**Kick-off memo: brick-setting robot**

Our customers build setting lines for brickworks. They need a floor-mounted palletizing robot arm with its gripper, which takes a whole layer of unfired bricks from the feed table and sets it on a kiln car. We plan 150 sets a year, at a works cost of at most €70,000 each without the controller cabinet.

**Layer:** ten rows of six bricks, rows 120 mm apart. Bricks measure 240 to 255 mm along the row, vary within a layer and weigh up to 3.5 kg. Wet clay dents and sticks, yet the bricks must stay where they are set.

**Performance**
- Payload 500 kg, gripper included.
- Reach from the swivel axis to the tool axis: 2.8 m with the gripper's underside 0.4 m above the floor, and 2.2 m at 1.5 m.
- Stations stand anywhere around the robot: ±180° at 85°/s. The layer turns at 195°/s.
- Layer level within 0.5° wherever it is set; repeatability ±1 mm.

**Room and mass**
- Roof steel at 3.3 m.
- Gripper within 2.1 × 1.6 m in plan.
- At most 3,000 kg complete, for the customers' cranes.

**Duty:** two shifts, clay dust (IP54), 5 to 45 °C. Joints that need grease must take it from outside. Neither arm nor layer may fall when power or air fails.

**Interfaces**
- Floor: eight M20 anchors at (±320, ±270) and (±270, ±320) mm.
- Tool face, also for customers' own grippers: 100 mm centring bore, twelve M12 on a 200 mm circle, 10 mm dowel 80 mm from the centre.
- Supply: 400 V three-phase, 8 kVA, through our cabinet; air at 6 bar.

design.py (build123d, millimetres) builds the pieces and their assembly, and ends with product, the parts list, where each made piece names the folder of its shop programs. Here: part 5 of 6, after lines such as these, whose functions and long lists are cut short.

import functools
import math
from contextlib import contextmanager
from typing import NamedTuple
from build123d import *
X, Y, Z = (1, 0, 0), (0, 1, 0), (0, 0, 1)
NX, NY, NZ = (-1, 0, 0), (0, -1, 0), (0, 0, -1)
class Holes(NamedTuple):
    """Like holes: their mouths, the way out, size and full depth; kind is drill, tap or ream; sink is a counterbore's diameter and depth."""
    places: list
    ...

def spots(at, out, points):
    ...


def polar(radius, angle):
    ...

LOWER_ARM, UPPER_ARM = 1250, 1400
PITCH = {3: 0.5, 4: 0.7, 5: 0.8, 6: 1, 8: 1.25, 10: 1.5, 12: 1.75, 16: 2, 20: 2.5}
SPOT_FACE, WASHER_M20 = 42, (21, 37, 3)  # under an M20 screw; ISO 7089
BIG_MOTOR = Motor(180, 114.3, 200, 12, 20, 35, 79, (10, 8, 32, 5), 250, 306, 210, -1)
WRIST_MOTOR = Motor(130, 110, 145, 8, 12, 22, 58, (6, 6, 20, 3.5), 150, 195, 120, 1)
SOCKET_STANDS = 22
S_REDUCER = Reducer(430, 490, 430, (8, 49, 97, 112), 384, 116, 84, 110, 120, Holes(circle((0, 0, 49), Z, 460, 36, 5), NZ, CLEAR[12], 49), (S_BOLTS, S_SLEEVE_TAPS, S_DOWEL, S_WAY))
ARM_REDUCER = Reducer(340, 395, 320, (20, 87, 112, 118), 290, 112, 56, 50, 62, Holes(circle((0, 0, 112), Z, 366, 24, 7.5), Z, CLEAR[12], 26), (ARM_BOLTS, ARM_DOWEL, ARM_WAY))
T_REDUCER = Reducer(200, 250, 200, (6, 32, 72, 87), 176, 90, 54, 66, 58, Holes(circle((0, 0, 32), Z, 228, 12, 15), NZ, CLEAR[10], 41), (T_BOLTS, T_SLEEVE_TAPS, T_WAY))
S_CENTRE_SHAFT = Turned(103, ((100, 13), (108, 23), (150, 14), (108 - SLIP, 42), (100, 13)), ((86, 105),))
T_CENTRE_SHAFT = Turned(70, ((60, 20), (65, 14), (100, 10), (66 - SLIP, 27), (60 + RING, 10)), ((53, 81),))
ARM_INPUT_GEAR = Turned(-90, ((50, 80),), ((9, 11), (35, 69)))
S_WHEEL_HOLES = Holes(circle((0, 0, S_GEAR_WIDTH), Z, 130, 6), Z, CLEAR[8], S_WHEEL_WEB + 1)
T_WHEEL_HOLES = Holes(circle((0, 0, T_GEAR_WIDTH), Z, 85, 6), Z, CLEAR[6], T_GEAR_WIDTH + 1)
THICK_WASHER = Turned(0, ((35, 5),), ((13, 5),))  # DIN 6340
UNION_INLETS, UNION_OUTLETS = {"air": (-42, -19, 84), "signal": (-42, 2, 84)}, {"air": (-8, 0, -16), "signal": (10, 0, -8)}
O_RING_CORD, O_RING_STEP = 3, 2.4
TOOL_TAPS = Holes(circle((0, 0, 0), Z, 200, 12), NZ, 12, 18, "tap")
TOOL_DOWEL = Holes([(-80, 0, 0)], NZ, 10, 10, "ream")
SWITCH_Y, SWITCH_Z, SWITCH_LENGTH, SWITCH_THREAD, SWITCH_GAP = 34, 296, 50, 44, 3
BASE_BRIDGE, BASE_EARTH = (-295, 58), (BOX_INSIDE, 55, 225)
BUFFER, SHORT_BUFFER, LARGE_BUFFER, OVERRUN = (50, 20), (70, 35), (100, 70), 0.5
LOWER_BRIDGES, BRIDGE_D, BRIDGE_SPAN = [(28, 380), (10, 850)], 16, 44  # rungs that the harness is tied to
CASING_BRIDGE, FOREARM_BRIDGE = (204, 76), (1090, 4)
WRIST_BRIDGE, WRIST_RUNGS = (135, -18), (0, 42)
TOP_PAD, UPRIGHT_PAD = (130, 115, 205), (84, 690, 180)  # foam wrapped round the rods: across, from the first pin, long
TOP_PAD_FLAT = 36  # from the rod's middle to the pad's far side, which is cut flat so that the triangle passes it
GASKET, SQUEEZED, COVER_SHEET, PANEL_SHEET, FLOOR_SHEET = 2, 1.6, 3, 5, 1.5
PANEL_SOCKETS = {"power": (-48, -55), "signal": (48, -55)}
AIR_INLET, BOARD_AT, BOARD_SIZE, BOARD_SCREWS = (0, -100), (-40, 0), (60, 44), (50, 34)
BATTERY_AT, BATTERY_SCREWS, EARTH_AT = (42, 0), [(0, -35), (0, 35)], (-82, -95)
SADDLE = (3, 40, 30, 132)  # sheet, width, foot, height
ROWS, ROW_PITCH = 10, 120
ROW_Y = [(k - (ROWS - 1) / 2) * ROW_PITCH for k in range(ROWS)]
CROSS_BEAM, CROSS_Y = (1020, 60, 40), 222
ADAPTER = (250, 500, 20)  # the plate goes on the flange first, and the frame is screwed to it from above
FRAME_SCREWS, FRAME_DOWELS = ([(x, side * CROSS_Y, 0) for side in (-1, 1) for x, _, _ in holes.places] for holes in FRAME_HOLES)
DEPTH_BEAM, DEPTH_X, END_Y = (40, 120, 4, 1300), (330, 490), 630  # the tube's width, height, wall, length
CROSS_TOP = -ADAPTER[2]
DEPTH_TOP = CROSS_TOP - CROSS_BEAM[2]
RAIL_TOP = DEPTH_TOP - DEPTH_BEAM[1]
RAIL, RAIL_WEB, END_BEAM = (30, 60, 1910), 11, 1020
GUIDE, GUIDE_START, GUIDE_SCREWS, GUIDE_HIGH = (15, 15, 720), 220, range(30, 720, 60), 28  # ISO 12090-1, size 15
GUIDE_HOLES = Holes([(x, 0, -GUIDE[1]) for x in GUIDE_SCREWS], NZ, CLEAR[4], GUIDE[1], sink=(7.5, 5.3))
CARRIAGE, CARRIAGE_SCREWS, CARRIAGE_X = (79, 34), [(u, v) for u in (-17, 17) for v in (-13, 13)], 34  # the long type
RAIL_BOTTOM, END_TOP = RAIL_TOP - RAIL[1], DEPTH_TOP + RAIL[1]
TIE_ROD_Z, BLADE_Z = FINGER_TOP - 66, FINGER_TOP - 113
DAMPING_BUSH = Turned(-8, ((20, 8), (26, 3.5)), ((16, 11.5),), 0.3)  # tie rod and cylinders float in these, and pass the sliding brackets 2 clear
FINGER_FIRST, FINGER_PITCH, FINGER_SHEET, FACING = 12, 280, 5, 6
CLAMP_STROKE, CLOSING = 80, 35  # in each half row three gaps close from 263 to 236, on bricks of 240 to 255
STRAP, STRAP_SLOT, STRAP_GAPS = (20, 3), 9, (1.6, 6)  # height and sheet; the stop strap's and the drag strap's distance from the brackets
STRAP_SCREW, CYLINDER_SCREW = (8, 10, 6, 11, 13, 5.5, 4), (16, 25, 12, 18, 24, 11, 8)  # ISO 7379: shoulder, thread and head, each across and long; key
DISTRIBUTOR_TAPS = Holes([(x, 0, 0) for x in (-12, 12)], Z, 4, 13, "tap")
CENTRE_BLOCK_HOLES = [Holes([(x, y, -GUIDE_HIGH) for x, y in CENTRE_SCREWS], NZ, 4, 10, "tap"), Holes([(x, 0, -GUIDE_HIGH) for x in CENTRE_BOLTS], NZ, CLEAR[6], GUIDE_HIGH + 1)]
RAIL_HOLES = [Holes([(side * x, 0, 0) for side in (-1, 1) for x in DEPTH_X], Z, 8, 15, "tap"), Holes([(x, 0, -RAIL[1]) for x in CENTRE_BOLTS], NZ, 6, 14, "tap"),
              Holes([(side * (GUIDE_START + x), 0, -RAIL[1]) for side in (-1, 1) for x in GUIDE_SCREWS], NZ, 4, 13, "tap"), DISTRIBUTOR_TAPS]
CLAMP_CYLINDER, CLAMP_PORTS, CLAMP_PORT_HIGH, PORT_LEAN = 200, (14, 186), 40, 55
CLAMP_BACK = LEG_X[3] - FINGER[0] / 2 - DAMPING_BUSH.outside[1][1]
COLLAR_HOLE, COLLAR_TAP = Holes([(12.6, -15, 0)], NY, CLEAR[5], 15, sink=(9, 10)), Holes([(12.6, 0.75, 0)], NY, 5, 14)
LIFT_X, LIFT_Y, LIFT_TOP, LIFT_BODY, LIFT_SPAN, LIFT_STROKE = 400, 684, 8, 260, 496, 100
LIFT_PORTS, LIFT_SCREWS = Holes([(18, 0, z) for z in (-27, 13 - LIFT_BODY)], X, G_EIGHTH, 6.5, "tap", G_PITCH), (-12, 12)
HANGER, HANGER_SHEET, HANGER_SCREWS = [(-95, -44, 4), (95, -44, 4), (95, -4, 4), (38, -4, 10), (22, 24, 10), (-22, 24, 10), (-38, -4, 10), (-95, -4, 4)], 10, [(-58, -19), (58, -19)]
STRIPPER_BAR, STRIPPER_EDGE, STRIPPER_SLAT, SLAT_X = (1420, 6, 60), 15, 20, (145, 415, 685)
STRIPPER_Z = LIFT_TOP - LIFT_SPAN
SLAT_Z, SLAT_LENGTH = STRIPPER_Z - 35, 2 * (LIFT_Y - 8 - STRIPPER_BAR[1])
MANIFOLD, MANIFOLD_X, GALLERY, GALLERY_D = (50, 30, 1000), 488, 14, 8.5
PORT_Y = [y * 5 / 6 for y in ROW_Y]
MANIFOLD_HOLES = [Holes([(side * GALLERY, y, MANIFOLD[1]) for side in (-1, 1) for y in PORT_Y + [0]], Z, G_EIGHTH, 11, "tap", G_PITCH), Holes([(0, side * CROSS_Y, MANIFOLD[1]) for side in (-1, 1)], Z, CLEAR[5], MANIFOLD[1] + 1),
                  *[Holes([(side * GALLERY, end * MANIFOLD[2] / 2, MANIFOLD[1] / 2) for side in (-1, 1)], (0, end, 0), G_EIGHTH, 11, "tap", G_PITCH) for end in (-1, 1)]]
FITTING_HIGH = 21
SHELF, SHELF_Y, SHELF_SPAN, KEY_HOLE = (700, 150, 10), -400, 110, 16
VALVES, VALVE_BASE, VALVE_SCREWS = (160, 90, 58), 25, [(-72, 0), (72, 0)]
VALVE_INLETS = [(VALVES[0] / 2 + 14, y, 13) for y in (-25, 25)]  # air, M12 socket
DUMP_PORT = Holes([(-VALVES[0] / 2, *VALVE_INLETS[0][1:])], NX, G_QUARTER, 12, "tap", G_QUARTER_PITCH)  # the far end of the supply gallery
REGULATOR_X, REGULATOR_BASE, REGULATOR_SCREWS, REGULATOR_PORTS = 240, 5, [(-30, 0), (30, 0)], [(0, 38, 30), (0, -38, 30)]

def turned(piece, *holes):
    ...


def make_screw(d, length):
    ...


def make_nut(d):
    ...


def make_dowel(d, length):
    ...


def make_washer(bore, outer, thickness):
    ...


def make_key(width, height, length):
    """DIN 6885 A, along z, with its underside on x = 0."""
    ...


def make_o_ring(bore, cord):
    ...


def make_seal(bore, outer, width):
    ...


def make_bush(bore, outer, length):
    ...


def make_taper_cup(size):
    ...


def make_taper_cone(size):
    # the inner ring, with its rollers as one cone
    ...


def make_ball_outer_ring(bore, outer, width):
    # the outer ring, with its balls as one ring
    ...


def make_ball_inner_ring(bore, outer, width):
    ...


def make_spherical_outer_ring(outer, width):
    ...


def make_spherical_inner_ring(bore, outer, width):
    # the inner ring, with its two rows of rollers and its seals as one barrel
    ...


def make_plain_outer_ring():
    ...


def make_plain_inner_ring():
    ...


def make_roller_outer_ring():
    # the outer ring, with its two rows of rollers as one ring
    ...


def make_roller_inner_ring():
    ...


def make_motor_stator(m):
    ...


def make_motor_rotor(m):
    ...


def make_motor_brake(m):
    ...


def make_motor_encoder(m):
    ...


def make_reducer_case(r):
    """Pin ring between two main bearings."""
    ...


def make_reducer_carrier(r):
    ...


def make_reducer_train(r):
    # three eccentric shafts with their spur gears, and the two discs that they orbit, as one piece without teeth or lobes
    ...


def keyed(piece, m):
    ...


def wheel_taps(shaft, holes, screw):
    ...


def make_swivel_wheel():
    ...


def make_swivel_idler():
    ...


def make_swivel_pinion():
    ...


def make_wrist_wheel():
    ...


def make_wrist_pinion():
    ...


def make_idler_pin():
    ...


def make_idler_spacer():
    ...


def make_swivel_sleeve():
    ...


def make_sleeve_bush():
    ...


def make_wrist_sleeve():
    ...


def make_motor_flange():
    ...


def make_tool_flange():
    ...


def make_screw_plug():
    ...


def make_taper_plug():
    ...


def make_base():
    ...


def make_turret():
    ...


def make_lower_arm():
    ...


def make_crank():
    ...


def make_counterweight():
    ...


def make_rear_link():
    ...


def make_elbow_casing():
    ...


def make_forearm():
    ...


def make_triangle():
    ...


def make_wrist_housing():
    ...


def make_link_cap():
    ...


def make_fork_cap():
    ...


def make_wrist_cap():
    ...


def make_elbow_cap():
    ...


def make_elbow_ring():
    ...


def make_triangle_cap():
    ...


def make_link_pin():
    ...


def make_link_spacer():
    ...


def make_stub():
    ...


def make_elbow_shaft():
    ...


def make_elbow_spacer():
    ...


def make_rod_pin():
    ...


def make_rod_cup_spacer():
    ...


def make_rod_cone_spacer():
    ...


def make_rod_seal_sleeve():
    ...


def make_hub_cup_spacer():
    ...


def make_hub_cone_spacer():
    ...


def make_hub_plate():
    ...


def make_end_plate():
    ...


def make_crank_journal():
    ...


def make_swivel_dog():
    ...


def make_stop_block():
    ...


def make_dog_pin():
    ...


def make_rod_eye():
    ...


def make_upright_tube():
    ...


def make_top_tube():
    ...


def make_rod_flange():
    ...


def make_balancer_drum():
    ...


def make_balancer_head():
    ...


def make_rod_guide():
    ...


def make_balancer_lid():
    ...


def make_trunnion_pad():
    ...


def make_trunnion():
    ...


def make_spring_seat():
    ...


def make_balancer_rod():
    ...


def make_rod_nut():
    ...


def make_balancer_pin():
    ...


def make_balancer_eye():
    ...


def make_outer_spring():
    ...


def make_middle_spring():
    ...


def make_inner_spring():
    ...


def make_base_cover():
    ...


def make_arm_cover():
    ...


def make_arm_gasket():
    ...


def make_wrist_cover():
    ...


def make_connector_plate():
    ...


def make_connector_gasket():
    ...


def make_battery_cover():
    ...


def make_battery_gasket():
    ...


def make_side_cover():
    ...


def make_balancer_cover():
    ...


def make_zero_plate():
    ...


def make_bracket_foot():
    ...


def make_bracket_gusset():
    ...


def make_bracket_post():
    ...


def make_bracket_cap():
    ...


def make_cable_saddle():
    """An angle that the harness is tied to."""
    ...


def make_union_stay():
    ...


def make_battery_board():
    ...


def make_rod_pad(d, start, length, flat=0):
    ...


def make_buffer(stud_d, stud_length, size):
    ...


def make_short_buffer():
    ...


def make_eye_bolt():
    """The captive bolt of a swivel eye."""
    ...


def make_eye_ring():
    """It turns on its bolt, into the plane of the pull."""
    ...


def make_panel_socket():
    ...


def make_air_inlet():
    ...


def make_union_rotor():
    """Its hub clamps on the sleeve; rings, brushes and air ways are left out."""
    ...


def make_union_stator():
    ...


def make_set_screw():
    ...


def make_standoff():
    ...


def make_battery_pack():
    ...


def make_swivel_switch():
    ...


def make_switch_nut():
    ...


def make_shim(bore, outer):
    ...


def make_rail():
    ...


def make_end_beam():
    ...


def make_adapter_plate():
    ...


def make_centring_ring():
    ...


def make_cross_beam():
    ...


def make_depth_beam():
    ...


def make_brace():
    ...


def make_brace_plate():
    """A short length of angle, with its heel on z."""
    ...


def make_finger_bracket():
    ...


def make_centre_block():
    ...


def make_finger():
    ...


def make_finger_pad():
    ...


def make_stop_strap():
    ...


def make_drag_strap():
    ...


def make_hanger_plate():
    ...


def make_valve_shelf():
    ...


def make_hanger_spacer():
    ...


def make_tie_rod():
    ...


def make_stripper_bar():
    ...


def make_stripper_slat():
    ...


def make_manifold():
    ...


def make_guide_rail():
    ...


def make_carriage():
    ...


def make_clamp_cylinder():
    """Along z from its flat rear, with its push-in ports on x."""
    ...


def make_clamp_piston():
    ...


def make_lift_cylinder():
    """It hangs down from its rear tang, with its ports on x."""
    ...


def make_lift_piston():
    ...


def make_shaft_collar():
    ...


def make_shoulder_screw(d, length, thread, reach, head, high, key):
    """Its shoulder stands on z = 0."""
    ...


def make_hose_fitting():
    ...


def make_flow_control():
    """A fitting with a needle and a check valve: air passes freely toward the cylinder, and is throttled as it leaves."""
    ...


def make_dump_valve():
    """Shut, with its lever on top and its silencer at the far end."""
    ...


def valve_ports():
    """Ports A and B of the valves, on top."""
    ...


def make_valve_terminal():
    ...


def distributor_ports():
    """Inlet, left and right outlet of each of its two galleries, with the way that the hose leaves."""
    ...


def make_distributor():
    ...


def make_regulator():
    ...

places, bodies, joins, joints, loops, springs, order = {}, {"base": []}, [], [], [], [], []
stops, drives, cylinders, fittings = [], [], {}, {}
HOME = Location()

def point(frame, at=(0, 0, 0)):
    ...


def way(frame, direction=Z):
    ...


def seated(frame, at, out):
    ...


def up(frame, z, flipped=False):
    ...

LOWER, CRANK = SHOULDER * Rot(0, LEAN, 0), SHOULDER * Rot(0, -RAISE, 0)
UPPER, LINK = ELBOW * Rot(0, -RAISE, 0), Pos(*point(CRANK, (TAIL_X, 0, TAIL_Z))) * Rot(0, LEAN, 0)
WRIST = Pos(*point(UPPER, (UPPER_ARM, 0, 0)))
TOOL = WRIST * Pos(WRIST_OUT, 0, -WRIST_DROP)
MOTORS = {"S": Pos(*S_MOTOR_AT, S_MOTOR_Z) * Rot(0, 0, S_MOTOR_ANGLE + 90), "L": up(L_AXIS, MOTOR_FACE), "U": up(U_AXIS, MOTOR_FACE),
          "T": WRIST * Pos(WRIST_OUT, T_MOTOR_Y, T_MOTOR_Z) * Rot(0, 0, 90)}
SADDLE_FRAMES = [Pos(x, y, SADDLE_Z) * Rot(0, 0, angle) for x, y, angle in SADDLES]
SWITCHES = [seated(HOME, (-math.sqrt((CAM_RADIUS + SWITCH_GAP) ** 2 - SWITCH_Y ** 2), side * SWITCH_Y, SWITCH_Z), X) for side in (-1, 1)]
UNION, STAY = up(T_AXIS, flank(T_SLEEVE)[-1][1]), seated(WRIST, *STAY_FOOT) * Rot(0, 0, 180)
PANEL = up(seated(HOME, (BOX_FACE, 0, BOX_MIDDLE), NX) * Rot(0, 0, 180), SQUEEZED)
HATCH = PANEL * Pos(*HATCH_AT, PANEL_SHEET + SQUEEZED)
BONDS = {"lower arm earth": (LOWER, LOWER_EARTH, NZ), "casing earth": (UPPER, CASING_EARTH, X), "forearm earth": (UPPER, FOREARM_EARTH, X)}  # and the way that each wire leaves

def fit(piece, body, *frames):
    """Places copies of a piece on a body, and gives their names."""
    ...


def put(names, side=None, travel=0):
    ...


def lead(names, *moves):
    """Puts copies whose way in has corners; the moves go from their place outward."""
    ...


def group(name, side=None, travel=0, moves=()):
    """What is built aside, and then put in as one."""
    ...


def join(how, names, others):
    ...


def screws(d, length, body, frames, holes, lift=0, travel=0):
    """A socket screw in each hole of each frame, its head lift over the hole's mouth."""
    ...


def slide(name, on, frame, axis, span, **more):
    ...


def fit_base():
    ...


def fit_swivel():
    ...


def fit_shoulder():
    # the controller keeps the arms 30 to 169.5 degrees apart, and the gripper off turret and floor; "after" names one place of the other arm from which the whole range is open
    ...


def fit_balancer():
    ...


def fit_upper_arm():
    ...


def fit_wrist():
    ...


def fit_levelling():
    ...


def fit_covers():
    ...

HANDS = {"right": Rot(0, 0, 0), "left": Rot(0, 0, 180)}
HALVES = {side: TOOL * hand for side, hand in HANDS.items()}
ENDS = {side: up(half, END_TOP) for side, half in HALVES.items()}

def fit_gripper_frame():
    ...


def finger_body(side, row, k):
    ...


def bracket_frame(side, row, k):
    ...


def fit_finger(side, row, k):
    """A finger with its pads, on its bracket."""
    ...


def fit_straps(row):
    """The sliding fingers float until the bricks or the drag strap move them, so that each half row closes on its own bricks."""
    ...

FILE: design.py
def fit_row(row):
    """Each row is built and aligned on its own rail."""
    middle = TOOL * Pos(0, ROW_Y[row])
    rail, rod = up(middle, RAIL_TOP), seated(middle, (0, 0, TIE_ROD_Z), X)
    with group(f"row {row + 1}", NZ, 60):
        put(fit("Rail", "gripper", rail))
        put(fit("Centre block", "gripper", up(middle, RAIL_BOTTOM)), NZ, 30)
        screws(6, 40, "gripper", up(middle, RAIL_BOTTOM), CENTRE_BLOCK_HOLES[1])
        for side, hand in HANDS.items():
            guide = middle * hand * Pos(GUIDE_START, 0, RAIL_BOTTOM)
            put(fit("Guide rail", "gripper", guide), NZ, 40)
            screws(4, 16, "gripper", guide, GUIDE_HOLES)
            for k in (1, 2, 3):
                put(fit("Carriage", finger_body(side, row, k), bracket_frame(side, row, k) * Pos(CARRIAGE_X, 0, GUIDE_HIGH)), way(guide, X), 1060 - k * FINGER_PITCH)
            for k in range(3):
                fit_finger(side, row, k)
        collar = put(fit("Shaft collar", "gripper", rod), Y, 60)
        join("clamp", collar, put(fit("Tie rod", "gripper", rod), X, 1600))
        screws(5, 12, "gripper", rod, COLLAR_HOLE, travel=220)
        for (side, hand), lean in zip(HANDS.items(), (PORT_LEAN, -PORT_LEAN)):
            clamp, back = finger_body(side, row, 3), middle * hand * Plane((CLAMP_BACK, 0, TIE_ROD_Z), x_dir=(0, *polar(1, 90 + lean)), z_dir=NX).location
            barrel, piston = put(fit("Clamp cylinder", clamp, back) + fit("Clamp piston", "gripper", back), way(back, NZ), 400)
            cylinders.setdefault(side, []).append((barrel, back))
            fit_finger(side, row, 3)
            put(fit("Cylinder screw", clamp, up(back, 0, True)), way(back, NZ), 50)
            slide(clamp, "gripper", back, Z, [0, CLAMP_STROKE])
            stops.extend({"joint": clamp, "at": at, "between": [barrel, piston]} for at in (0, CLAMP_STROKE))
            drives.append({"joint": clamp, "by": [piston, barrel], "rated": 420, "peak": 630, "speed": 150})  # at 4 bar as set, and 6 at most
        fit_straps(row)
    screws(8, 16, "gripper", rail, RAIL_HOLES[0], DEPTH_BEAM[2], 150)


def fit_stripper():
    inner = END_Y - RAIL[0] / 2
    for side, half in ENDS.items():
        hangers = [seated(half, (hand * LIFT_X, inner + RAIL[0] + HANGER_SHEET, 0), NY) for hand in (-1, 1)]
        tops = [half * Pos(hand * LIFT_X, LIFT_Y, LIFT_TOP) * Rot(0, 0, 90 + 90 * hand) for hand in (-1, 1)]
        put(fit("Hanger plate", "gripper", *hangers), way(half, Y), 20)
        screws(6, 16, "gripper", hangers, Holes([(u, v, 0) for u, v in HANGER_SCREWS], NZ, 6, 0))
        put(fit("Hanger spacer", "gripper", *[up(hanger * Pos(u, LIFT_TOP), 0, True) for hanger in hangers for u in LIFT_SCREWS]), way(half, Y), 20)
        barrels = fit("Lift cylinder", "gripper", *tops)
        put(barrels + fit("Lift piston", "stripper", *tops), way(half, Y), 40)
        cylinders[f"{side} lift"] = list(zip(barrels, tops))
        for barrel, top in zip(barrels, tops):
            fittings[barrel] = put(fit("Flow control", "gripper", *[seated(top, at, X) * Rot(0, 0, -90) for at in LIFT_PORTS.places]), way(top, X), 20)
        screws(8, 45, "gripper", half, Holes([(hand * LIFT_X + u, LIFT_Y + 8, LIFT_TOP) for hand in (-1, 1) for u in LIFT_SCREWS], Y, 8, 0))
    with group("stripper grid", NZ, 80):
        put(fit("Stripper slat", "stripper", *[TOOL * Pos(hand * x, 0, END_TOP + SLAT_Z) for hand in (-1, 1) for x in SLAT_X]))
        for half in ENDS.values():
            put(fit("Stripper bar", "stripper", half * Pos(0, (SLAT_LENGTH + STRIPPER_BAR[1]) / 2, STRIPPER_Z)), way(half, Y), 20)
            screws(8, 20, "stripper", half, Holes([(hand * x, LIFT_Y - 8, SLAT_Z) for hand in (-1, 1) for x in SLAT_X], Y, 8, 0))
    for half in ENDS.values():
        screws(8, 35, "stripper", half, Holes([(hand * LIFT_X, LIFT_Y + 8, STRIPPER_Z) for hand in (-1, 1)], Y, 8, 0))
        lead(fit("Nut M8", "stripper", *[seated(half, (hand * LIFT_X, SLAT_LENGTH / 2, STRIPPER_Z), NY) for hand in (-1, 1)]), way(half, (0, -30, 0)), (60, 0, 0), (0, 0, -120))
    slide("stripper", "gripper", up(TOOL, END_TOP + STRIPPER_Z), Z, [0, LIFT_STROKE])
    stops.extend({"joint": "stripper", "at": at, "between": ["Lift piston-1", "Lift cylinder-1"]} for at in (0, LIFT_STROKE))
    drives.append({"joint": "stripper", "by": ["Lift cylinder-1", "Lift piston-1"], "rated": 600, "peak": 900, "speed": 200})


SHELF_TOP = TOOL * Pos(0, SHELF_Y, DEPTH_TOP + SHELF[2])
REGULATOR = SHELF_TOP * Pos(REGULATOR_X, 0)
STRIPPER_TEE = TOOL * Pos(0, ROW_Y[ROWS // 2 - 1], RAIL_TOP)  # hoses of one length go from it to both ends of the stripper


def fit_air():
    with group("valve terminal", Z, 80):
        put(fit("Valve terminal", "gripper", SHELF_TOP))
        put(fit("Dump valve", "gripper", seated(SHELF_TOP, DUMP_PORT.places[0], NX)), NX, 30)
    put(fit("Regulator", "gripper", REGULATOR), Z, 80)
    screws(5, 35, "gripper", SHELF_TOP, Holes(spots((0, 0, VALVE_BASE), Z, VALVE_SCREWS), Z, 5, 0))
    screws(5, 16, "gripper", SHELF_TOP, Holes(spots((REGULATOR_X, 0, REGULATOR_BASE), Z, REGULATOR_SCREWS), Z, 5, 0))
    for side, half in HALVES.items():
        manifold, end = half * Pos(MANIFOLD_X, 0, CROSS_TOP), ENDS[side] * Pos(0, END_Y, 0)
        with group(f"{side} manifold", Z, 60):
            put(fit("Manifold", "gripper", manifold))
            fittings[side] = {}
            for piece, inlets in (("Hose fitting", False), ("Flow control", True)):
                ports = [at for at in MANIFOLD_HOLES[0].places if (at[1] == 0) == inlets]
                fittings[side].update(zip([at[:2] for at in ports], put(fit(piece, "gripper", *[manifold * Pos(*at) * Rot(0, 0, 90) for at in ports]), Z, 20)))
            for holes in MANIFOLD_HOLES[2:]:
                put(fit("Gallery plug", "gripper", *[seated(manifold, at, holes.out) for at in holes.places]), way(manifold, holes.out), 20)
        screws(5, 40, "gripper", manifold, MANIFOLD_HOLES[1])
        put(fit("Distributor", "gripper", end), Z, 60)
        screws(4, 45, "gripper", end, DISTRIBUTOR_TAPS, 36)
    put(fit("Distributor", "gripper", STRIPPER_TEE), Z, 60)
    screws(4, 45, "gripper", STRIPPER_TEE, DISTRIBUTOR_TAPS, 36)


def fit_gripper():
    with group("adapter", NZ, 40):
        adapter = put(fit("Adapter plate", "gripper", TOOL))
        join("press", put(fit("Centring ring", "gripper", TOOL), Z, 20), adapter)
        join("press", put(fit("Dowel 10x28", "gripper", up(TOOL * Pos(*TOOL_DOWEL.places[0]), -19)), Z, 30), adapter)
    screws(12, 35, "gripper", TOOL, TOOL_TAPS, ADAPTER[2])
    with group("gripper", NZ, 200):
        fit_gripper_frame()
        for row in range(ROWS):
            fit_row(row)
        fit_stripper()
        fit_air()
    for side in (-1, 1):
        lead(fit("Screw M12x40", "gripper", *[TOOL * Pos(*at) for at in FRAME_SCREWS if side * at[1] > 0]), (0, 0, 160), (0, side * 600, 0))


# ---- Wiring and air

def end(on, by, frame, at, out, **more):
    return {"on": on, "by": by, "at": point(frame, at), "out": way(frame, out), **more}


def tie(on, frame, at, along, **more):
    return {"tie": on, "at": point(frame, at), "along": way(frame, along), **more}


def sleeved(*via):
    return {"via": list(via), "cover": "sleeve"}


def piped(bore, *via):
    return {"via": list(via), "cover": f"conduit {bore}"}


def led(frame, *points):
    return [point(frame, at) for at in points]


def cable(kind, start, finish, first_pin, cores, finish_pin=1):
    """Cores are (net, colour, amps); they take the pins from first_pin on at the start, and from finish_pin on at the finish."""
    return {"kind": kind, "from": start, "to": finish, "cores": [[net, str(first_pin + k), str(finish_pin + k), colour, amps] for k, (net, colour, amps) in enumerate(cores)]}


def singles(start, finish, first_pin, cores):
    """The same as single fine-stranded wires, which bear the swivel's twist; cores are (net, section, colour, amps)."""
    return [[net, f"{start}.{first_pin + k}", f"{finish}.{k + 1}", f"{section} mm2 {colour} PTFE flex 600 V", amps] for k, (net, section, colour, amps) in enumerate(cores)]


VALVE_CORES = [("24V", "brown", 0.1), ("0V", "blue", 0.4), *[(f"coil {k + 1}", colour, 0.1) for k, colour in enumerate(("white", "green", "pink", "yellow", "black", "grey"))], ("pressure", "red", 0.02)]


def arm_harness():
    inward, clear, hatch = PANEL_SHEET - 14, BRIDGE_D / 2 + 11.5, "Battery gasket-1"  # the plate's ends are reached through the open hatch
    ends = {"power": end("Connector plate-1", "heavy-duty 29", PANEL, (*PANEL_SOCKETS["power"], inward), NZ, drawn="Panel socket-1", amps=40, mm2=6, keyed="coding pins", after=hatch),
            "signal": end("Connector plate-1", "heavy-duty 36", PANEL, (*PANEL_SOCKETS["signal"], inward), NZ, drawn="Panel socket-2", amps=10, keyed="coding pins", after=hatch),
            "air": end("Air inlet-1", "fitting", PANEL, (*AIR_INLET, PANEL_SHEET - 24), NZ, after=hatch),
            "earth": end("Screw M5x6-1", "ring M5", PANEL, (*EARTH_AT, 0), Y, row=X, after=hatch),
            "base earth": end("Screw M5x8-1", "ring M5", HOME, BASE_EARTH, NZ, row=NX),
            "battery": {"board": "Battery board-1", "ref": "J3"},
            "tool signal": end("Rotary union stator-1", "M12 12", UNION, UNION_INLETS["signal"], NX),
            "tool air": end("Rotary union stator-1", "fitting", UNION, UNION_INLETS["air"], NX)}
    cables = [{"kind": "blue PU hose 10x6.5", "d": 10, "from": "air", "to": "tool air"}, cable("9x0.25 screened torsion robot cable", "signal", "tool signal", 17, VALVE_CORES)]
    wires = [["PE", f"power.{pin}", f"{stud}.1", "6 mm2 green-yellow flex"] for pin, stud in ((25, "earth"), (26, "base earth"))]
    for k, (name, (frame, tap, out)) in enumerate(BONDS.items()):
        ends[name] = end(f"Screw M5x8-{k + 2}", "ring M5", frame, tap.places[0], out, row=way(frame, tap.out))
        wires.append(["PE", f"power.{27 + k}", f"{name}.1", "2.5 mm2 green-yellow PTFE flex"])
    for k, (axis, frame) in enumerate(MOTORS.items()):
        m, name, plug, section, amps = (WRIST_MOTOR, "Wrist motor {}-1", "M23 6", 0.75, 5.4) if axis == "T" else (BIG_MOTOR, f"Motor {{}}-{k + 1}", "M40 6", 6, 21)
        angled, code = {"S": {"exit": way(frame, X)}, "T": {"exit": Y}}.get(axis, {}), f"insert turned to code {k + 1}"
        ends[f"{axis} motor"] = end(name.format("stator"), plug, frame, (0, -m.square / 2 - SOCKET_STANDS, m.power), NY, keyed=code, exit=way(frame, NZ))
        ends[f"{axis} encoder"] = end(name.format("encoder"), "M17 6", frame, (0, m.signal * (0.3 * m.square + SOCKET_STANDS), m.length - 11), (0, m.signal, 0), keyed=code, **angled)
        feed = [(f"{axis} U", section, "brown", amps), (f"{axis} V", section, "black", amps), (f"{axis} W", section, "grey", amps),
                ("PE", section, "green-yellow", 0), (f"{axis} brake+", 0.5, "red", 1), (f"{axis} brake-", 0.5, "white", 1)]
        if axis == "T":
            cores = [(net, colour, amps) for net, _, colour, amps in feed]  # in two thin cables, which bear the bends at shoulder, elbow and wrist
            cables += [cable(f"4x{section} screened torsion robot cable 600 V", "power", "T motor", 6 * k + 1, cores[:4]), cable("2x0.5 torsion robot cable 600 V", "power", "T motor", 6 * k + 5, cores[4:], 5)]
        else:
            wires += singles("power", f"{axis} motor", 6 * k + 1, feed)
        encoder = [(f"{axis} data+", "blue", 0.02), (f"{axis} data-", "white", 0.02), (f"{axis} 5V", "red", 0.2), (f"{axis} 0V", "black", 0.2)]
        cables += [cable("4x0.25 screened robot cable", "signal", f"{axis} encoder", 4 * k + 1, encoder),
                   cable("2x0.14 screened robot cable", "battery", f"{axis} encoder", 2 * k + 1, [("VBAT", "orange", 0.0001), ("GND", "grey", 0.0001)], 5)]
    for k, switch in enumerate(SWITCHES):
        ends[f"switch {k + 1}"] = end(f"Swivel switch-{k + 1}", "lead", switch, (0, 0, -SWITCH_LENGTH), NZ)
        cables.append(cable("3x0.25 cable", "signal", f"switch {k + 1}", 29 + 3 * k, [("24V", "brown", 0.02), ("0V", "blue", 0.02), (f"swivel end {k + 1}", "black", 0.02)]))
    holds = {"duct": tie("Base-1", HOME, (BASE_BRIDGE[0], 0, BASE_BRIDGE[1] + BRIDGE_D / 2 + 17), X),
             **{name: tie(f"Cable saddle-{k + 1}", SADDLE_FRAMES[k], (SADDLE[2] + radius, 0, SADDLE[3] - 18), Y) for k, (name, radius) in enumerate((("deck", 17), ("near", 11), ("far", 8)))},
             **{name: tie("Lower arm-1", LOWER, (x + clear, 0, z), Z) for name, (x, z) in zip(("foot", "fork"), LOWER_BRIDGES)},
             **{name: tie(on, UPPER, (x, 0, z + clear), X) for name, on, (x, z) in (("casing", "Elbow casing-1", CASING_BRIDGE), ("forearm", "Forearm-1", FOREARM_BRIDGE))},
             **{name: tie("Wrist housing-1", WRIST, (WRIST_BRIDGE[0], y, WRIST_BRIDGE[1] + BRIDGE_D / 2 + radius), X) for name, y, radius in zip(("union", "wrist"), WRIST_RUNGS, (8.5, 8))}}
    runs = [sleeved("power", 235, "duct"), sleeved("signal", 235, "duct"), ["air", 215, "duct"], sleeved("battery", 325, [-450, 40, 200], [-420, 15, 115], "duct"),
            ["signal", 255, [-460, -45, 170], [-475, -36, 260], "switch 1"], ["signal", 275, [-460, -20, 170], [-475, 30, 260], "switch 2"], ["power", 155, [-470, 70, 135], [-500, 82, 130], "earth"], ["power", 165, [-445, 55, 135], "base earth"],
            sleeved("duct", 1245, [-180, -30, 52], [-60, -125, 32], [85, -130, 32], [135, -30, 45], [55, 15, 100], [0, 0, 200], [0, 0, 470], [32, 0, 550], "deck"),
            sleeved("deck", 215, [192, -65, 584], "near"), sleeved("deck", 225, [180, 45, 584], "far"),
            piped(13, "near", 660, [180, -330, 585], [90, -465, 570], [-45, -485, 600], "S motor"),
            sleeved("near", 620, [170, -330, 595], [110, -420, 660], [70, -430, 790], "S encoder"),
            piped(13, "near", 475, [195, -330, 590], [250, -420, 690], "U motor"), sleeved("near", 650, [190, -330, 580], [260, -600, 590], "U encoder"),
            piped(13, "far", 510, [165, 350, 590], [245, 450, 690], "L motor"), sleeved("far", 695, [160, 350, 580], [255, 630, 590], "L encoder"),
            sleeved("deck", 760, [195, 0, 620], [235, 0, 740], *led(LOWER, (0, 0, 0), (40, 0, 200)), "foot"), sleeved("foot", 480, "fork"),
            sleeved("fork", 765, *led(LOWER, (-5, 0, 1100), (-55, 0, LOWER_ARM - 10)), *led(UPPER, (-25, 0, 95), (80, 0, 115)), "casing"), sleeved("casing", 905, "forearm"),
            sleeved("forearm", 465, point(WRIST, (-30, -10, -40)), "union"), sleeved("forearm", 465, point(WRIST, (-30, 28, -40)), "wrist"),
            sleeved("wrist", 515, *led(WRIST, (230, 62, -20), (300, 55, -75), (332, 0, -98), (342, -65, -95), (362, -100, -45)), "T motor"),
            sleeved("wrist", 290, *led(WRIST, (190, 45, 15), (205, 30, 75), (175, -25, 125)), "T encoder"),
            ["union", 33, "tool signal"], ["union", 79, "tool air"], ["foot", 255, "lower arm earth"], ["forearm", 265, "forearm earth"],
            ["casing", 185, *led(UPPER, (250, 30, 110), (205, 62, 120)), "casing earth"]]
    return {"name": "Arm", "after": "Screw M5x8-4", "ends": ends, "holds": holds, "runs": runs, "wires": wires, "cables": cables}

def tool_lead():
    """From the union's rotor down the wrist's sleeve; all of it turns with the gripper."""
    last = order[-1]["put"][0]  # its far end is fitted once the gripper hangs
    ends = {"signal": end("Rotary union rotor-1", "lead", UNION, UNION_OUTLETS["signal"], NZ), "air": end("Rotary union rotor-1", "fitting", UNION, UNION_OUTLETS["air"], NZ),
            "valves": end("Valve terminal-1", "M12 12", SHELF_TOP, VALVE_INLETS[1], X, after=last), "regulator": end("Regulator-1", "fitting", REGULATOR, REGULATOR_PORTS[0], Y, after=last)}
    holds = {"sleeve": {"at": point(up(UNION, -110)), "along": Z}, "frame": tie("Cross beam-1", TOOL, (140, -CROSS_Y, DEPTH_TOP - 9), X, after=last)}
    runs = [["signal", 103, "sleeve"], ["air", 95, "sleeve"], {"via": ["sleeve", 480, *led(TOOL, (0, 0, -30), (5, -50, -100), (50, -195, -90)), "frame"], "cover": "spiral"},
            ["frame", 225, *led(TOOL, (225, -270, -50)), "regulator"], ["frame", 290, *led(TOOL, (195, -275, -65), (190, -345, -36)), "valves"]]
    return {"name": "Tool", "after": "Screw M4x12-1", "ends": ends, "holds": holds, "runs": runs,
            "cables": [cable("9x0.25 screened robot cable", "signal", "valves", 1, VALVE_CORES), {"kind": "blue PU hose 10x6.5", "d": 10, "from": "air", "to": "regulator"}]}


def battery_lead():
    return {"name": "Battery", "after": "Battery pack-1", "runs": [["pack", 145, [-476, 0, 196], "board"]],
            "ends": {"pack": end("Battery pack-1", "lead", HATCH, (*BATTERY_AT, -20), NZ), "board": {"board": "Battery board-1", "ref": "J1"}},
            "wires": [["BAT_A", "pack.1", "board.1", "AWG24 red"], ["GND", "pack.2", "board.2", "AWG24 black"]]}


def hose(name, colour, d, start, length, points, finish):
    return {"name": name, "ends": {"a": start, "b": finish}, "runs": [["a", length, *points, "b"]],
            "cables": [{"kind": f"{colour} PU hose {HOSES[d]}", "d": d, "from": "a", "to": "b"}]}


HOSES = {8: "8x5", 10: "10x6.5"}


def gripper_hoses():
    port = lambda on, frame, at, out: end(on, "fitting", frame, at, out)
    valves = [port("Valve terminal-1", SHELF_TOP, at, Z) for at in valve_ports()]
    hoses = [hose("Valve feed", "blue", 10, port("Regulator-1", REGULATOR, REGULATOR_PORTS[1], NY), 430, led(TOOL, (240, -510, 25), (205, -485, 105), (160, -435, 55)),
                  port("Valve terminal-1", SHELF_TOP, VALVE_INLETS[0], X))]
    for n, (side, half) in enumerate(HALVES.items()):
        hand = 1 - 2 * n
        for k, (colour, gallery) in enumerate((("red", GALLERY), ("blue", -GALLERY))):
            fitting = lambda y: port(fittings[side][gallery, y], half, (MANIFOLD_X + gallery, y, CROSS_TOP + MANIFOLD[1] + FITTING_HIGH), Z)
            hoses.append(hose(f"{side} manifold, {colour}", colour, 8, valves[4 - 4 * n + k], (765, 725)[k],
                              led(TOOL, (hand * 110, 28 * k - 390, 100), (hand * 390, 28 * k - 150, 130), (hand * (MANIFOLD_X + gallery - 10), -25, 105)), fitting(0)))
            for row, (barrel, back) in enumerate(cylinders[side][::hand]):
                y, gap, along = PORT_Y[row], ROW_Y[row] - hand * ROW_PITCH / 2, CLAMP_PORTS[1 - k]
                arch = led(half, (550 - 15 * k, y, 100 + 25 * k), (680 + 30 * k, (y + gap) / 2, 50 + 30 * k), (725 + 60 * k, gap, -120), (CLAMP_BACK - along, gap, -250))
                hoses.append(hose(f"{side} clamp {row + 1}, {colour}", colour, 8, fitting(y), (665, 780)[k], arch, port(barrel, back, (CLAMP_PORT_HIGH, 0, along), X)))
            inlet, *outlets = [port(f"Distributor-{n + 1}", ENDS[side] * Pos(0, END_Y, 0), *place) for place in distributor_ports()[1 - k]]
            tee = [port("Distributor-3", STRIPPER_TEE, *place) for place in distributor_ports()[1 - k]]
            if not n:
                feed = [(8 - 16 * k, 28 * k - 385, 95 - 25 * k), (24 - 48 * k, -300, -10), (24 - 48 * k, -230, 17 * k - 150)]
                hoses.append(hose(f"Stripper feed {k + 1}", "orange", 8, valves[2 + k], (570, 495)[k], led(TOOL, *feed), tee[0]))
            branch = [(-120 - 16 * k, -150, -150), (-90 - 16 * k, -400, -150), (48 * k - 24, -510, -60)] if n else [(110 - 16 * k, 30, -150), (70 - 30 * k, 300, -110), (24 - 48 * k, 520, 0)]
            hoses.append(hose(f"{side} distributor {k + 1}", "orange", 8, tee[2 - n], 790, led(TOOL, *branch), inlet))
            for x, outlet, (barrel, top) in zip((-1, 1), outlets, cylinders[f"{side} lift"]):
                sag = [(x * 130, LIFT_Y - 15, -5), (x * 260, LIFT_Y, -55)] if k else [(x * 130, LIFT_Y - 10, 0), (x * 290, LIFT_Y + 10, -195)]
                hoses.append(hose(f"{barrel} port {k + 1}", "orange", 8, outlet, (458, 358)[k], led(half, *sag),
                                  port(fittings[barrel][1 - k], top * Pos(FITTING_HIGH, 0), LIFT_PORTS.places[1 - k], X)))
    return hoses


PAINT, YELLOW = "#dde0d2 paint", "#d08a1e paint"
BIG_SERVO = "AC servo motor 5.5 kW 400 V 21 A, flange 180, 35 N m at 1500 rpm, 96 peak, 3000 rpm at most, with 24 V brake of 72 N m and absolute encoder"
SMALL_SERVO = "AC servo motor 1.3 kW 400 V 5.4 A, flange 130, 8.3 N m at 1500 rpm, 23 peak, 3000 rpm at most, with 24 V brake of 19 N m and absolute encoder"
S_GEARBOX = "hollow cycloidal reducer 52.2 : 1, 4900 N m, 12250 peak, 24500 at an emergency stop, with centre gear, main bearings for 32 kN m, and seal"
ARM_GEARBOX = "cycloidal reducer 203.5 : 1, 7000 N m, 17500 peak, with main bearings and seal"
T_GEARBOX = "hollow cycloidal reducer 36.75 : 1, 980 N m, 2450 peak, with centre gear, bearings and seal"
SHOULDER_BEARING = "sealed spherical roller bearing WS22216-2RS C4, 80 x 140 x 40, 270 kN static, greased for life"  # its clearance takes up the offset of the two reducers
PLAIN_BEARING = "sealed spherical plain bearing GE 35 UK-2RS, 35 x 55 x 25, hard chrome on PTFE fabric, 220 kN dynamic"
ROLLER_BEARING = "sealed full-complement roller bearing NNF 5008-2LS, 40 x 68 x 38, 116 kN static, greased for life"
BALL_GUIDE = "profile rail 15, 720 long, with three long sealed carriages of 17 kN, static pitch moment 320 N m"
ROTARY_UNION = "rotary union with slip ring: one air way for 10 mm tube, 10 bar, and 12 rings of 30 V 2 A; clamp hub 50, torque fork"
SWIVEL_EYE = "swivel eye bolt M20, forged alloy steel, working load 2500 kg in any direction, with its key"
CLAMP_AIR = "round air cylinder 40 x 80, flat rear, push-in ports, pulls 630 N at 6 bar"
LIFT_AIR = "round air cylinder 25 x 100, rear tang, long rod with eye, G1/8 ports, adjustable end cushions, pulls 225 N at 6 bar"


def made(name, material, finish, **more):
    return name, {"folder": name.lower().replace(" ", "_"), "material": material, "finish": finish, **more}


def unit(name, grams, finish="ground steel", material="steel", **more):
    return {"bought": name, "grams": grams, "finish": finish, "material": material, **more}


def stud(d, pitch, z0, z1):
    return {"male": True, "d": d, "pitch": pitch, "from": [0, 0, z0], "to": [0, 0, z1]}


def tapped(*tables):
    return [{"male": False, "d": h.d, "pitch": h.pitch or PITCH[h.d], "from": list(at), "to": list(Vector(at) - Vector(h.out) * h.depth)} for h in tables for at in h.places]


if __name__ == "__main__":
    fit_base()
    fit_swivel()
    fit_balancer()
    fit_shoulder()
    fit_upper_arm()
    fit_wrist()
    fit_levelling()
    fit_covers()
    fit_gripper()

    def copies(piece, shape):
        return [place * shape for place in places[piece]]

    assembly = Compound(children=[
        *copies("Base", make_base()),  # Base
        *copies("Counterweight", make_counterweight()),  # Counterweight
        *copies("Motor flange", make_motor_flange()),  # Motor flange
        *copies("Turret", make_turret()),  # Turret
        *copies("Lower arm", make_lower_arm()),  # Lower arm
        *copies("Crank", make_crank()),  # Crank
        *copies("Rear link", make_rear_link()),  # Rear link
        *copies("Elbow casing", make_elbow_casing()),  # Elbow casing
        *copies("Forearm", make_forearm()),  # Forearm
        *copies("Triangle", make_triangle()),  # Triangle
        *copies("Wrist housing", make_wrist_housing()),  # Wrist housing
        *copies("Rod eye", make_rod_eye()),  # Rod eye
        *copies("Upright tube", make_upright_tube()),  # Upright tube
        *copies("Top tube", make_top_tube()),  # Top tube
        *copies("Rod flange", make_rod_flange()),  # Rod flange
        *copies("Balancer drum", make_balancer_drum()),  # Balancer drum
        *copies("Balancer head", make_balancer_head()),  # Balancer head
        *copies("Balancer lid", make_balancer_lid()),  # Balancer lid
        *copies("Trunnion pad", make_trunnion_pad()),  # Trunnion pad
        *copies("Link cap", make_link_cap()),  # Link cap
        *copies("Fork cap", make_fork_cap()),  # Fork cap
        *copies("Wrist cap", make_wrist_cap()),  # Wrist cap
        *copies("Elbow cap", make_elbow_cap()),  # Elbow cap
        *copies("Elbow ring", make_elbow_ring()),  # Elbow ring
        *copies("Triangle cap", make_triangle_cap()),  # Triangle cap
        *copies("Trunnion", make_trunnion()),  # Trunnion
        *copies("End plate", make_end_plate()),  # End plate
        *copies("Link pin", make_link_pin()),  # Link pin
        *copies("Stub", make_stub()),  # Stub
        *copies("Elbow shaft", make_elbow_shaft()),  # Elbow shaft
        *copies("Rod pin", make_rod_pin()),  # Rod pin
        *copies("Idler pin", make_idler_pin()),  # Idler pin
        *copies("Balancer pin", make_balancer_pin()),  # Balancer pin
        *copies("Centring ring", make_centring_ring()),  # Centring ring
        *copies("Link spacer", make_link_spacer()),  # Link spacer
        *copies("Rod cup spacer", make_rod_cup_spacer()),  # Rod cup spacer
        *copies("Rod cone spacer", make_rod_cone_spacer()),  # Rod cone spacer
        *copies("Rod seal sleeve", make_rod_seal_sleeve()),  # Rod seal sleeve
        *copies("Hub cup spacer", make_hub_cup_spacer()),  # Hub cup spacer
        *copies("Hub cone spacer", make_hub_cone_spacer()),  # Hub cone spacer
        *copies("Hub plate", make_hub_plate()),  # Hub plate
        *copies("Elbow spacer", make_elbow_spacer()),  # Elbow spacer
        *copies("Idler spacer", make_idler_spacer()),  # Idler spacer
        *copies("Dog pin", make_dog_pin()),  # Dog pin
        *copies("Swivel dog", make_swivel_dog()),  # Swivel dog
        *copies("Stop block", make_stop_block()),  # Stop block
        *copies("Rod guide", make_rod_guide()),  # Rod guide
        *copies("Crank journal", make_crank_journal()),  # Crank journal
        *copies("Swivel sleeve", make_swivel_sleeve()),  # Swivel sleeve
        *copies("Sleeve bush", make_sleeve_bush()),  # Sleeve bush
        *copies("Wrist sleeve", make_wrist_sleeve()),  # Wrist sleeve
        *copies("Tool flange", make_tool_flange()),  # Tool flange
        *copies("Spring seat", make_spring_seat()),  # Spring seat
        *copies("Swivel wheel", make_swivel_wheel()),  # Swivel wheel
        *copies("Swivel idler", make_swivel_idler()),  # Swivel idler
        *copies("Swivel pinion", make_swivel_pinion()),  # Swivel pinion
        *copies("Wrist wheel", make_wrist_wheel()),  # Wrist wheel
        *copies("Wrist pinion", make_wrist_pinion()),  # Wrist pinion
        *copies("Balancer rod", make_balancer_rod()),  # Balancer rod
        *copies("Balancer eye", make_balancer_eye()),  # Balancer eye
        *copies("Outer spring", make_outer_spring()),  # Outer spring
        *copies("Middle spring", make_middle_spring()),  # Middle spring
        *copies("Inner spring", make_inner_spring()),  # Inner spring
        *copies("Arm cover", make_arm_cover()),  # Arm cover
        *copies("Wrist cover", make_wrist_cover()),  # Wrist cover
        *copies("Battery cover", make_battery_cover()),  # Battery cover
        *copies("Connector plate", make_connector_plate()),  # Connector plate
        *copies("Side cover", make_side_cover()),  # Side cover
        *copies("Balancer cover", make_balancer_cover()),  # Balancer cover
        *copies("Zero plate", make_zero_plate()),  # Zero plate
        *copies("Base cover", make_base_cover()),  # Base cover
        *copies("Cable saddle", make_cable_saddle()),  # Cable saddle
        *copies("Union stay", make_union_stay()),  # Union stay
        *copies("Arm gasket", make_arm_gasket()),  # Arm gasket
        *copies("Battery gasket", make_battery_gasket()),  # Battery gasket
        *copies("Connector gasket", make_connector_gasket()),  # Connector gasket
        *copies("Finger pad", make_finger_pad()),  # Finger pad
        *copies("Bracket post", make_bracket_post()),  # Bracket post
        *copies("Bracket foot", make_bracket_foot()),  # Bracket foot
        *copies("Bracket gusset", make_bracket_gusset()),  # Bracket gusset
        *copies("Bracket cap", make_bracket_cap()),  # Bracket cap
        *copies("Battery board", make_battery_board()),  # Battery board
        *copies("Adapter plate", make_adapter_plate()),  # Adapter plate
        *copies("Cross beam", make_cross_beam()),  # Cross beam
        *copies("Depth beam", make_depth_beam()),  # Depth beam
        *copies("Brace", make_brace()),  # Brace
        *copies("Brace plate", make_brace_plate()),  # Brace plate
        *copies("Valve shelf", make_valve_shelf()),  # Valve shelf
        *copies("Rail", make_rail()),  # Rail
        *copies("End beam", make_end_beam()),  # End beam
        *copies("Manifold", make_manifold()),  # Manifold
        *copies("Stripper bar", make_stripper_bar()),  # Stripper bar
        *copies("Stripper slat", make_stripper_slat()),  # Stripper slat
        *copies("Centre block", make_centre_block()),  # Centre block
        *copies("Hanger plate", make_hanger_plate()),  # Hanger plate
        *copies("Hanger spacer", make_hanger_spacer()),  # Hanger spacer
        *copies("Finger bracket", make_finger_bracket()),  # Finger bracket
        *copies("Finger", make_finger()),  # Finger
        *copies("Stop strap", make_stop_strap()),  # Stop strap
        *copies("Drag strap", make_drag_strap()),  # Drag strap
        *copies("Tie rod", make_tie_rod()),  # Tie rod
        *copies("Motor stator", make_motor_stator(BIG_MOTOR)),  # Motor stator
        *copies("Motor rotor", make_motor_rotor(BIG_MOTOR)),  # Motor rotor
        *copies("Motor brake", make_motor_brake(BIG_MOTOR)),  # Motor brake
        *copies("Motor encoder", make_motor_encoder(BIG_MOTOR)),  # Motor encoder
        *copies("Wrist motor stator", make_motor_stator(WRIST_MOTOR)),  # Wrist motor stator
        *copies("Wrist motor rotor", make_motor_rotor(WRIST_MOTOR)),  # Wrist motor rotor
        *copies("Wrist motor brake", make_motor_brake(WRIST_MOTOR)),  # Wrist motor brake
        *copies("Wrist motor encoder", make_motor_encoder(WRIST_MOTOR)),  # Wrist motor encoder
        *copies("Swivel reducer case", make_reducer_case(S_REDUCER)),  # Swivel reducer case
        *copies("Swivel reducer carrier", make_reducer_carrier(S_REDUCER)),  # Swivel reducer carrier
        *copies("Swivel reducer gear train", make_reducer_train(S_REDUCER)),  # Swivel reducer gear train
        *copies("Arm reducer case", make_reducer_case(ARM_REDUCER)),  # Arm reducer case
        *copies("Arm reducer carrier", make_reducer_carrier(ARM_REDUCER)),  # Arm reducer carrier
        *copies("Arm reducer gear train", make_reducer_train(ARM_REDUCER)),  # Arm reducer gear train
        *copies("Wrist reducer case", make_reducer_case(T_REDUCER)),  # Wrist reducer case
        *copies("Wrist reducer carrier", make_reducer_carrier(T_REDUCER)),  # Wrist reducer carrier
        *copies("Wrist reducer gear train", make_reducer_train(T_REDUCER)),  # Wrist reducer gear train
        *copies("Swivel reducer centre gear", turned(S_CENTRE_SHAFT, wheel_taps(S_CENTRE_SHAFT, S_WHEEL_HOLES, 8))),  # Swivel reducer centre gear
        *copies("Wrist reducer centre gear", turned(T_CENTRE_SHAFT, wheel_taps(T_CENTRE_SHAFT, T_WHEEL_HOLES, 6))),  # Wrist reducer centre gear
        *copies("Arm reducer input gear", keyed(ARM_INPUT_GEAR, BIG_MOTOR)),  # Arm reducer input gear
        *copies("Bearing 30208 cup", make_taper_cup(30208)),  # Bearing 30208 cup
        *copies("Bearing 30208 cone", make_taper_cone(30208)),  # Bearing 30208 cone
        *copies("Bearing 33208 cup", make_taper_cup(33208)),  # Bearing 33208 cup
        *copies("Bearing 33208 cone", make_taper_cone(33208)),  # Bearing 33208 cone
        *copies("Bearing 30211 cup", make_taper_cup(30211)),  # Bearing 30211 cup
        *copies("Bearing 30211 cone", make_taper_cone(30211)),  # Bearing 30211 cone
        *copies("Bearing 32013 cup", make_taper_cup(32013)),  # Bearing 32013 cup
        *copies("Bearing 32013 cone", make_taper_cone(32013)),  # Bearing 32013 cone
        *copies("Bearing 32015 cup", make_taper_cup(32015)),  # Bearing 32015 cup
        *copies("Bearing 32015 cone", make_taper_cone(32015)),  # Bearing 32015 cone
        *copies("Bearing 6205 outer ring", make_ball_outer_ring(25, 52, 15)),  # Bearing 6205 outer ring
        *copies("Bearing 6205 inner ring", make_ball_inner_ring(25, 52, 15)),  # Bearing 6205 inner ring
        *copies("Bearing 6210 outer ring", make_ball_outer_ring(50, 90, 20)),  # Bearing 6210 outer ring
        *copies("Bearing 6210 inner ring", make_ball_inner_ring(50, 90, 20)),  # Bearing 6210 inner ring
        *copies("Bearing 61812 outer ring", make_ball_outer_ring(60, 78, 10)),  # Bearing 61812 outer ring
        *copies("Bearing 61812 inner ring", make_ball_inner_ring(60, 78, 10)),  # Bearing 61812 inner ring
        *copies("Bearing 22216 outer ring", make_spherical_outer_ring(140, 40)),  # Bearing 22216 outer ring
        *copies("Bearing 22216 inner ring", make_spherical_inner_ring(80, 140, 40)),  # Bearing 22216 inner ring
        *copies("Bearing GE35 outer ring", make_plain_outer_ring()),  # Bearing GE35 outer ring
        *copies("Bearing GE35 inner ring", make_plain_inner_ring()),  # Bearing GE35 inner ring
        *copies("Bearing NNF5008 outer ring", make_roller_outer_ring()),  # Bearing NNF5008 outer ring
        *copies("Bearing NNF5008 inner ring", make_roller_inner_ring()),  # Bearing NNF5008 inner ring
        *copies("Bearing 61820 outer ring", make_ball_outer_ring(100, 125, 13)),  # Bearing 61820 outer ring
        *copies("Bearing 61820 inner ring", make_ball_inner_ring(100, 125, 13)),  # Bearing 61820 inner ring
        *copies("Swivel reducer bearing outer ring", make_ball_outer_ring(100, 125, 13)),  # Swivel reducer bearing outer ring
        *copies("Swivel reducer bearing inner ring", make_ball_inner_ring(100, 125, 13)),  # Swivel reducer bearing inner ring
        *copies("Wrist reducer bearing outer ring", make_ball_outer_ring(60, 78, 20)),  # Wrist reducer bearing outer ring
        *copies("Wrist reducer bearing inner ring", make_ball_inner_ring(60, 78, 20)),  # Wrist reducer bearing inner ring
        *copies("Seal 80x125x13", make_seal(80, 125, 13)),  # Seal 80x125x13
        *copies("Seal 80x100x10", make_seal(80, 100, 10)),  # Seal 80x100x10
        *copies("Seal 70x90x10", make_seal(70, 90, 10)),  # Seal 70x90x10
        *copies("Seal 60x80x8", make_seal(60, 80, 8)),  # Seal 60x80x8
        *copies("Seal 90x115x12", make_seal(90, 115, 12)),  # Seal 90x115x12
        *copies("Seal 72x95x10", make_seal(72, 95, 10)),  # Seal 72x95x10
        *copies("Seal 65x85x10", make_seal(65, 85, 10)),  # Seal 65x85x10
        *copies("Seal 60x75x8", make_seal(60, 75, 8)),  # Seal 60x75x8
        *copies("Seal 50x72x8", make_seal(50, 72, 8)),  # Seal 50x72x8
        *copies("Seal 50x65x8", make_seal(50, 65, 8)),  # Seal 50x65x8
        *copies("O-ring 114x3", make_o_ring(114, O_RING_CORD)),  # O-ring 114x3
        *copies("O-ring 110x3", make_o_ring(110, O_RING_CORD)),  # O-ring 110x3
        *copies("Key 10x8", make_key(*BIG_MOTOR.key[:3])),  # Key 10x8
        *copies("Key 6x6", make_key(*WRIST_MOTOR.key[:3])),  # Key 6x6
        *copies("Dowel 10x28", make_dowel(10, 28)),  # Dowel 10x28
        *copies("Dowel 16x40", make_dowel(16, 40)),  # Dowel 16x40
        *copies("Rod bush", make_bush(40, 44, 40)),  # Rod bush
        *copies("Rod wiper", make_seal(40, 50, 7)),  # Rod wiper
        *copies("Damping bush", turned(DAMPING_BUSH)),  # Damping bush
        *copies("Pivot plug", make_taper_plug()),  # Pivot plug
        *copies("Grease plug", make_screw_plug()),  # Grease plug
        *copies("Gallery plug", make_screw_plug()),  # Gallery plug
        *copies("Buffer", make_buffer(10, 28, BUFFER)),  # Buffer
        *copies("Short buffer", make_short_buffer()),  # Short buffer
        *copies("Large buffer", make_buffer(12, 24, LARGE_BUFFER)),  # Large buffer
        *copies("Top rod pad", make_rod_pad(*TOP_PAD, TOP_PAD_FLAT)),  # Top rod pad
        *copies("Upright rod pad", make_rod_pad(*UPRIGHT_PAD)),  # Upright rod pad
        *copies("Rod nut", make_rod_nut()),  # Rod nut
        *copies("Eye bolt", make_eye_bolt()),  # Eye bolt
        *copies("Eye ring", make_eye_ring()),  # Eye ring
        *copies("Panel socket", make_panel_socket()),  # Panel socket
        *copies("Air inlet", make_air_inlet()),  # Air inlet
        *copies("Rotary union stator", make_union_stator()),  # Rotary union stator
        *copies("Rotary union rotor", make_union_rotor()),  # Rotary union rotor
        *copies("Standoff", make_standoff()),  # Standoff
        *copies("Battery pack", make_battery_pack()),  # Battery pack
        *copies("Swivel switch", make_swivel_switch()),  # Swivel switch
        *copies("Switch nut", make_switch_nut()),  # Switch nut
        *copies("Shim 40x48", make_shim(40, 48)),  # Shim 40x48
        *copies("Shim 65x73", make_shim(65, 73)),  # Shim 65x73
        *copies("Shim 70x80", make_shim(70, 80)),  # Shim 70x80
        *copies("Shim 90x100", make_shim(90, 100)),  # Shim 90x100
        *copies("Shim 105x115", make_shim(105, 115)),  # Shim 105x115
        *copies("Thick washer", turned(THICK_WASHER)),  # Thick washer
        *copies("Washer M6", make_washer(6.4, 12, STRAP_GAPS[0])),  # Washer M6
        *copies("Washer M20", make_washer(*WASHER_M20)),  # Washer M20
        *copies("Strap spacer", make_washer(6.4, 12, STRAP_GAPS[1])),  # Strap spacer
        *copies("Set screw", make_set_screw()),  # Set screw
        *copies("Guide rail", make_guide_rail()),  # Guide rail
        *copies("Carriage", make_carriage()),  # Carriage
        *copies("Clamp cylinder", make_clamp_cylinder()),  # Clamp cylinder
        *copies("Clamp piston", make_clamp_piston()),  # Clamp piston
        *copies("Lift cylinder", make_lift_cylinder()),  # Lift cylinder
        *copies("Lift piston", make_lift_piston()),  # Lift piston
        *copies("Shaft collar", make_shaft_collar()),  # Shaft collar
        *copies("Shoulder screw", make_shoulder_screw(*STRAP_SCREW)),  # Shoulder screw
        *copies("Cylinder screw", make_shoulder_screw(*CYLINDER_SCREW)),  # Cylinder screw
        *copies("Hose fitting", make_hose_fitting()),  # Hose fitting
        *copies("Flow control", make_flow_control()),  # Flow control
        *copies("Dump valve", make_dump_valve()),  # Dump valve
        *copies("Valve terminal", make_valve_terminal()),  # Valve terminal
        *copies("Regulator", make_regulator()),  # Regulator
        *copies("Distributor", make_distributor()),  # Distributor
        *copies("Nut M8", make_nut(8)),  # Nut M8
        *copies("Nut M10", make_nut(10)),  # Nut M10
        *copies("Screw M3x6", make_screw(3, 6)),  # Screw M3x6
        *copies("Screw M4x8", make_screw(4, 8)),  # Screw M4x8
        *copies("Screw M4x10", make_screw(4, 10)),  # Screw M4x10
        *copies("Screw M4x12", make_screw(4, 12)),  # Screw M4x12
        *copies("Screw M4x16", make_screw(4, 16)),  # Screw M4x16
        *copies("Screw M4x20", make_screw(4, 20)),  # Screw M4x20
        *copies("Screw M4x45", make_screw(4, 45)),  # Screw M4x45
        *copies("Screw M5x6", make_screw(5, 6)),  # Screw M5x6
        *copies("Screw M5x8", make_screw(5, 8)),  # Screw M5x8
        *copies("Screw M5x10", make_screw(5, 10)),  # Screw M5x10
        *copies("Screw M5x12", make_screw(5, 12)),  # Screw M5x12
        *copies("Screw M5x16", make_screw(5, 16)),  # Screw M5x16
        *copies("Screw M5x35", make_screw(5, 35)),  # Screw M5x35
        *copies("Screw M5x40", make_screw(5, 40)),  # Screw M5x40
        *copies("Screw M6x10", make_screw(6, 10)),  # Screw M6x10
        *copies("Screw M6x12", make_screw(6, 12)),  # Screw M6x12
        *copies("Screw M6x16", make_screw(6, 16)),  # Screw M6x16
        *copies("Screw M6x20", make_screw(6, 20)),  # Screw M6x20
        *copies("Screw M6x25", make_screw(6, 25)),  # Screw M6x25
        *copies("Screw M6x40", make_screw(6, 40)),  # Screw M6x40
        *copies("Screw M8x16", make_screw(8, 16)),  # Screw M8x16
        *copies("Screw M8x20", make_screw(8, 20)),  # Screw M8x20
        *copies("Screw M8x25", make_screw(8, 25)),  # Screw M8x25
        *copies("Screw M8x30", make_screw(8, 30)),  # Screw M8x30
        *copies("Screw M8x35", make_screw(8, 35)),  # Screw M8x35
        *copies("Screw M8x45", make_screw(8, 45)),  # Screw M8x45
        *copies("Screw M10x25", make_screw(10, 25)),  # Screw M10x25
        *copies("Screw M10x30", make_screw(10, 30)),  # Screw M10x30
        *copies("Screw M10x45", make_screw(10, 45)),  # Screw M10x45
        *copies("Screw M10x65", make_screw(10, 65)),  # Screw M10x65
        *copies("Screw M12x30", make_screw(12, 30)),  # Screw M12x30
        *copies("Screw M12x35", make_screw(12, 35)),  # Screw M12x35
        *copies("Screw M12x40", make_screw(12, 40)),  # Screw M12x40
        *copies("Screw M12x70", make_screw(12, 70)),  # Screw M12x70
        *copies("Screw M12x75", make_screw(12, 75)),  # Screw M12x75
        *copies("Screw M16x120", make_screw(16, 120)),  # Screw M16x120
        *copies("Screw M20x70", make_screw(20, 70)),  # Screw M20x70
        *copies("Screw M20x80", make_screw(20, 80)),  # Screw M20x80
    ])

    product = {
        "name": "Four-axis palletizing robot, 500 kg, with brick-setting gripper",
        "yearly": 150,
        "pieces": dict([  # castings of A356 are heat-treated to T6, which has no step of its own
            made("Base", "cast iron", PAINT),
            made("Counterweight", "cast iron", PAINT),
            made("Motor flange", "cast iron", PAINT),
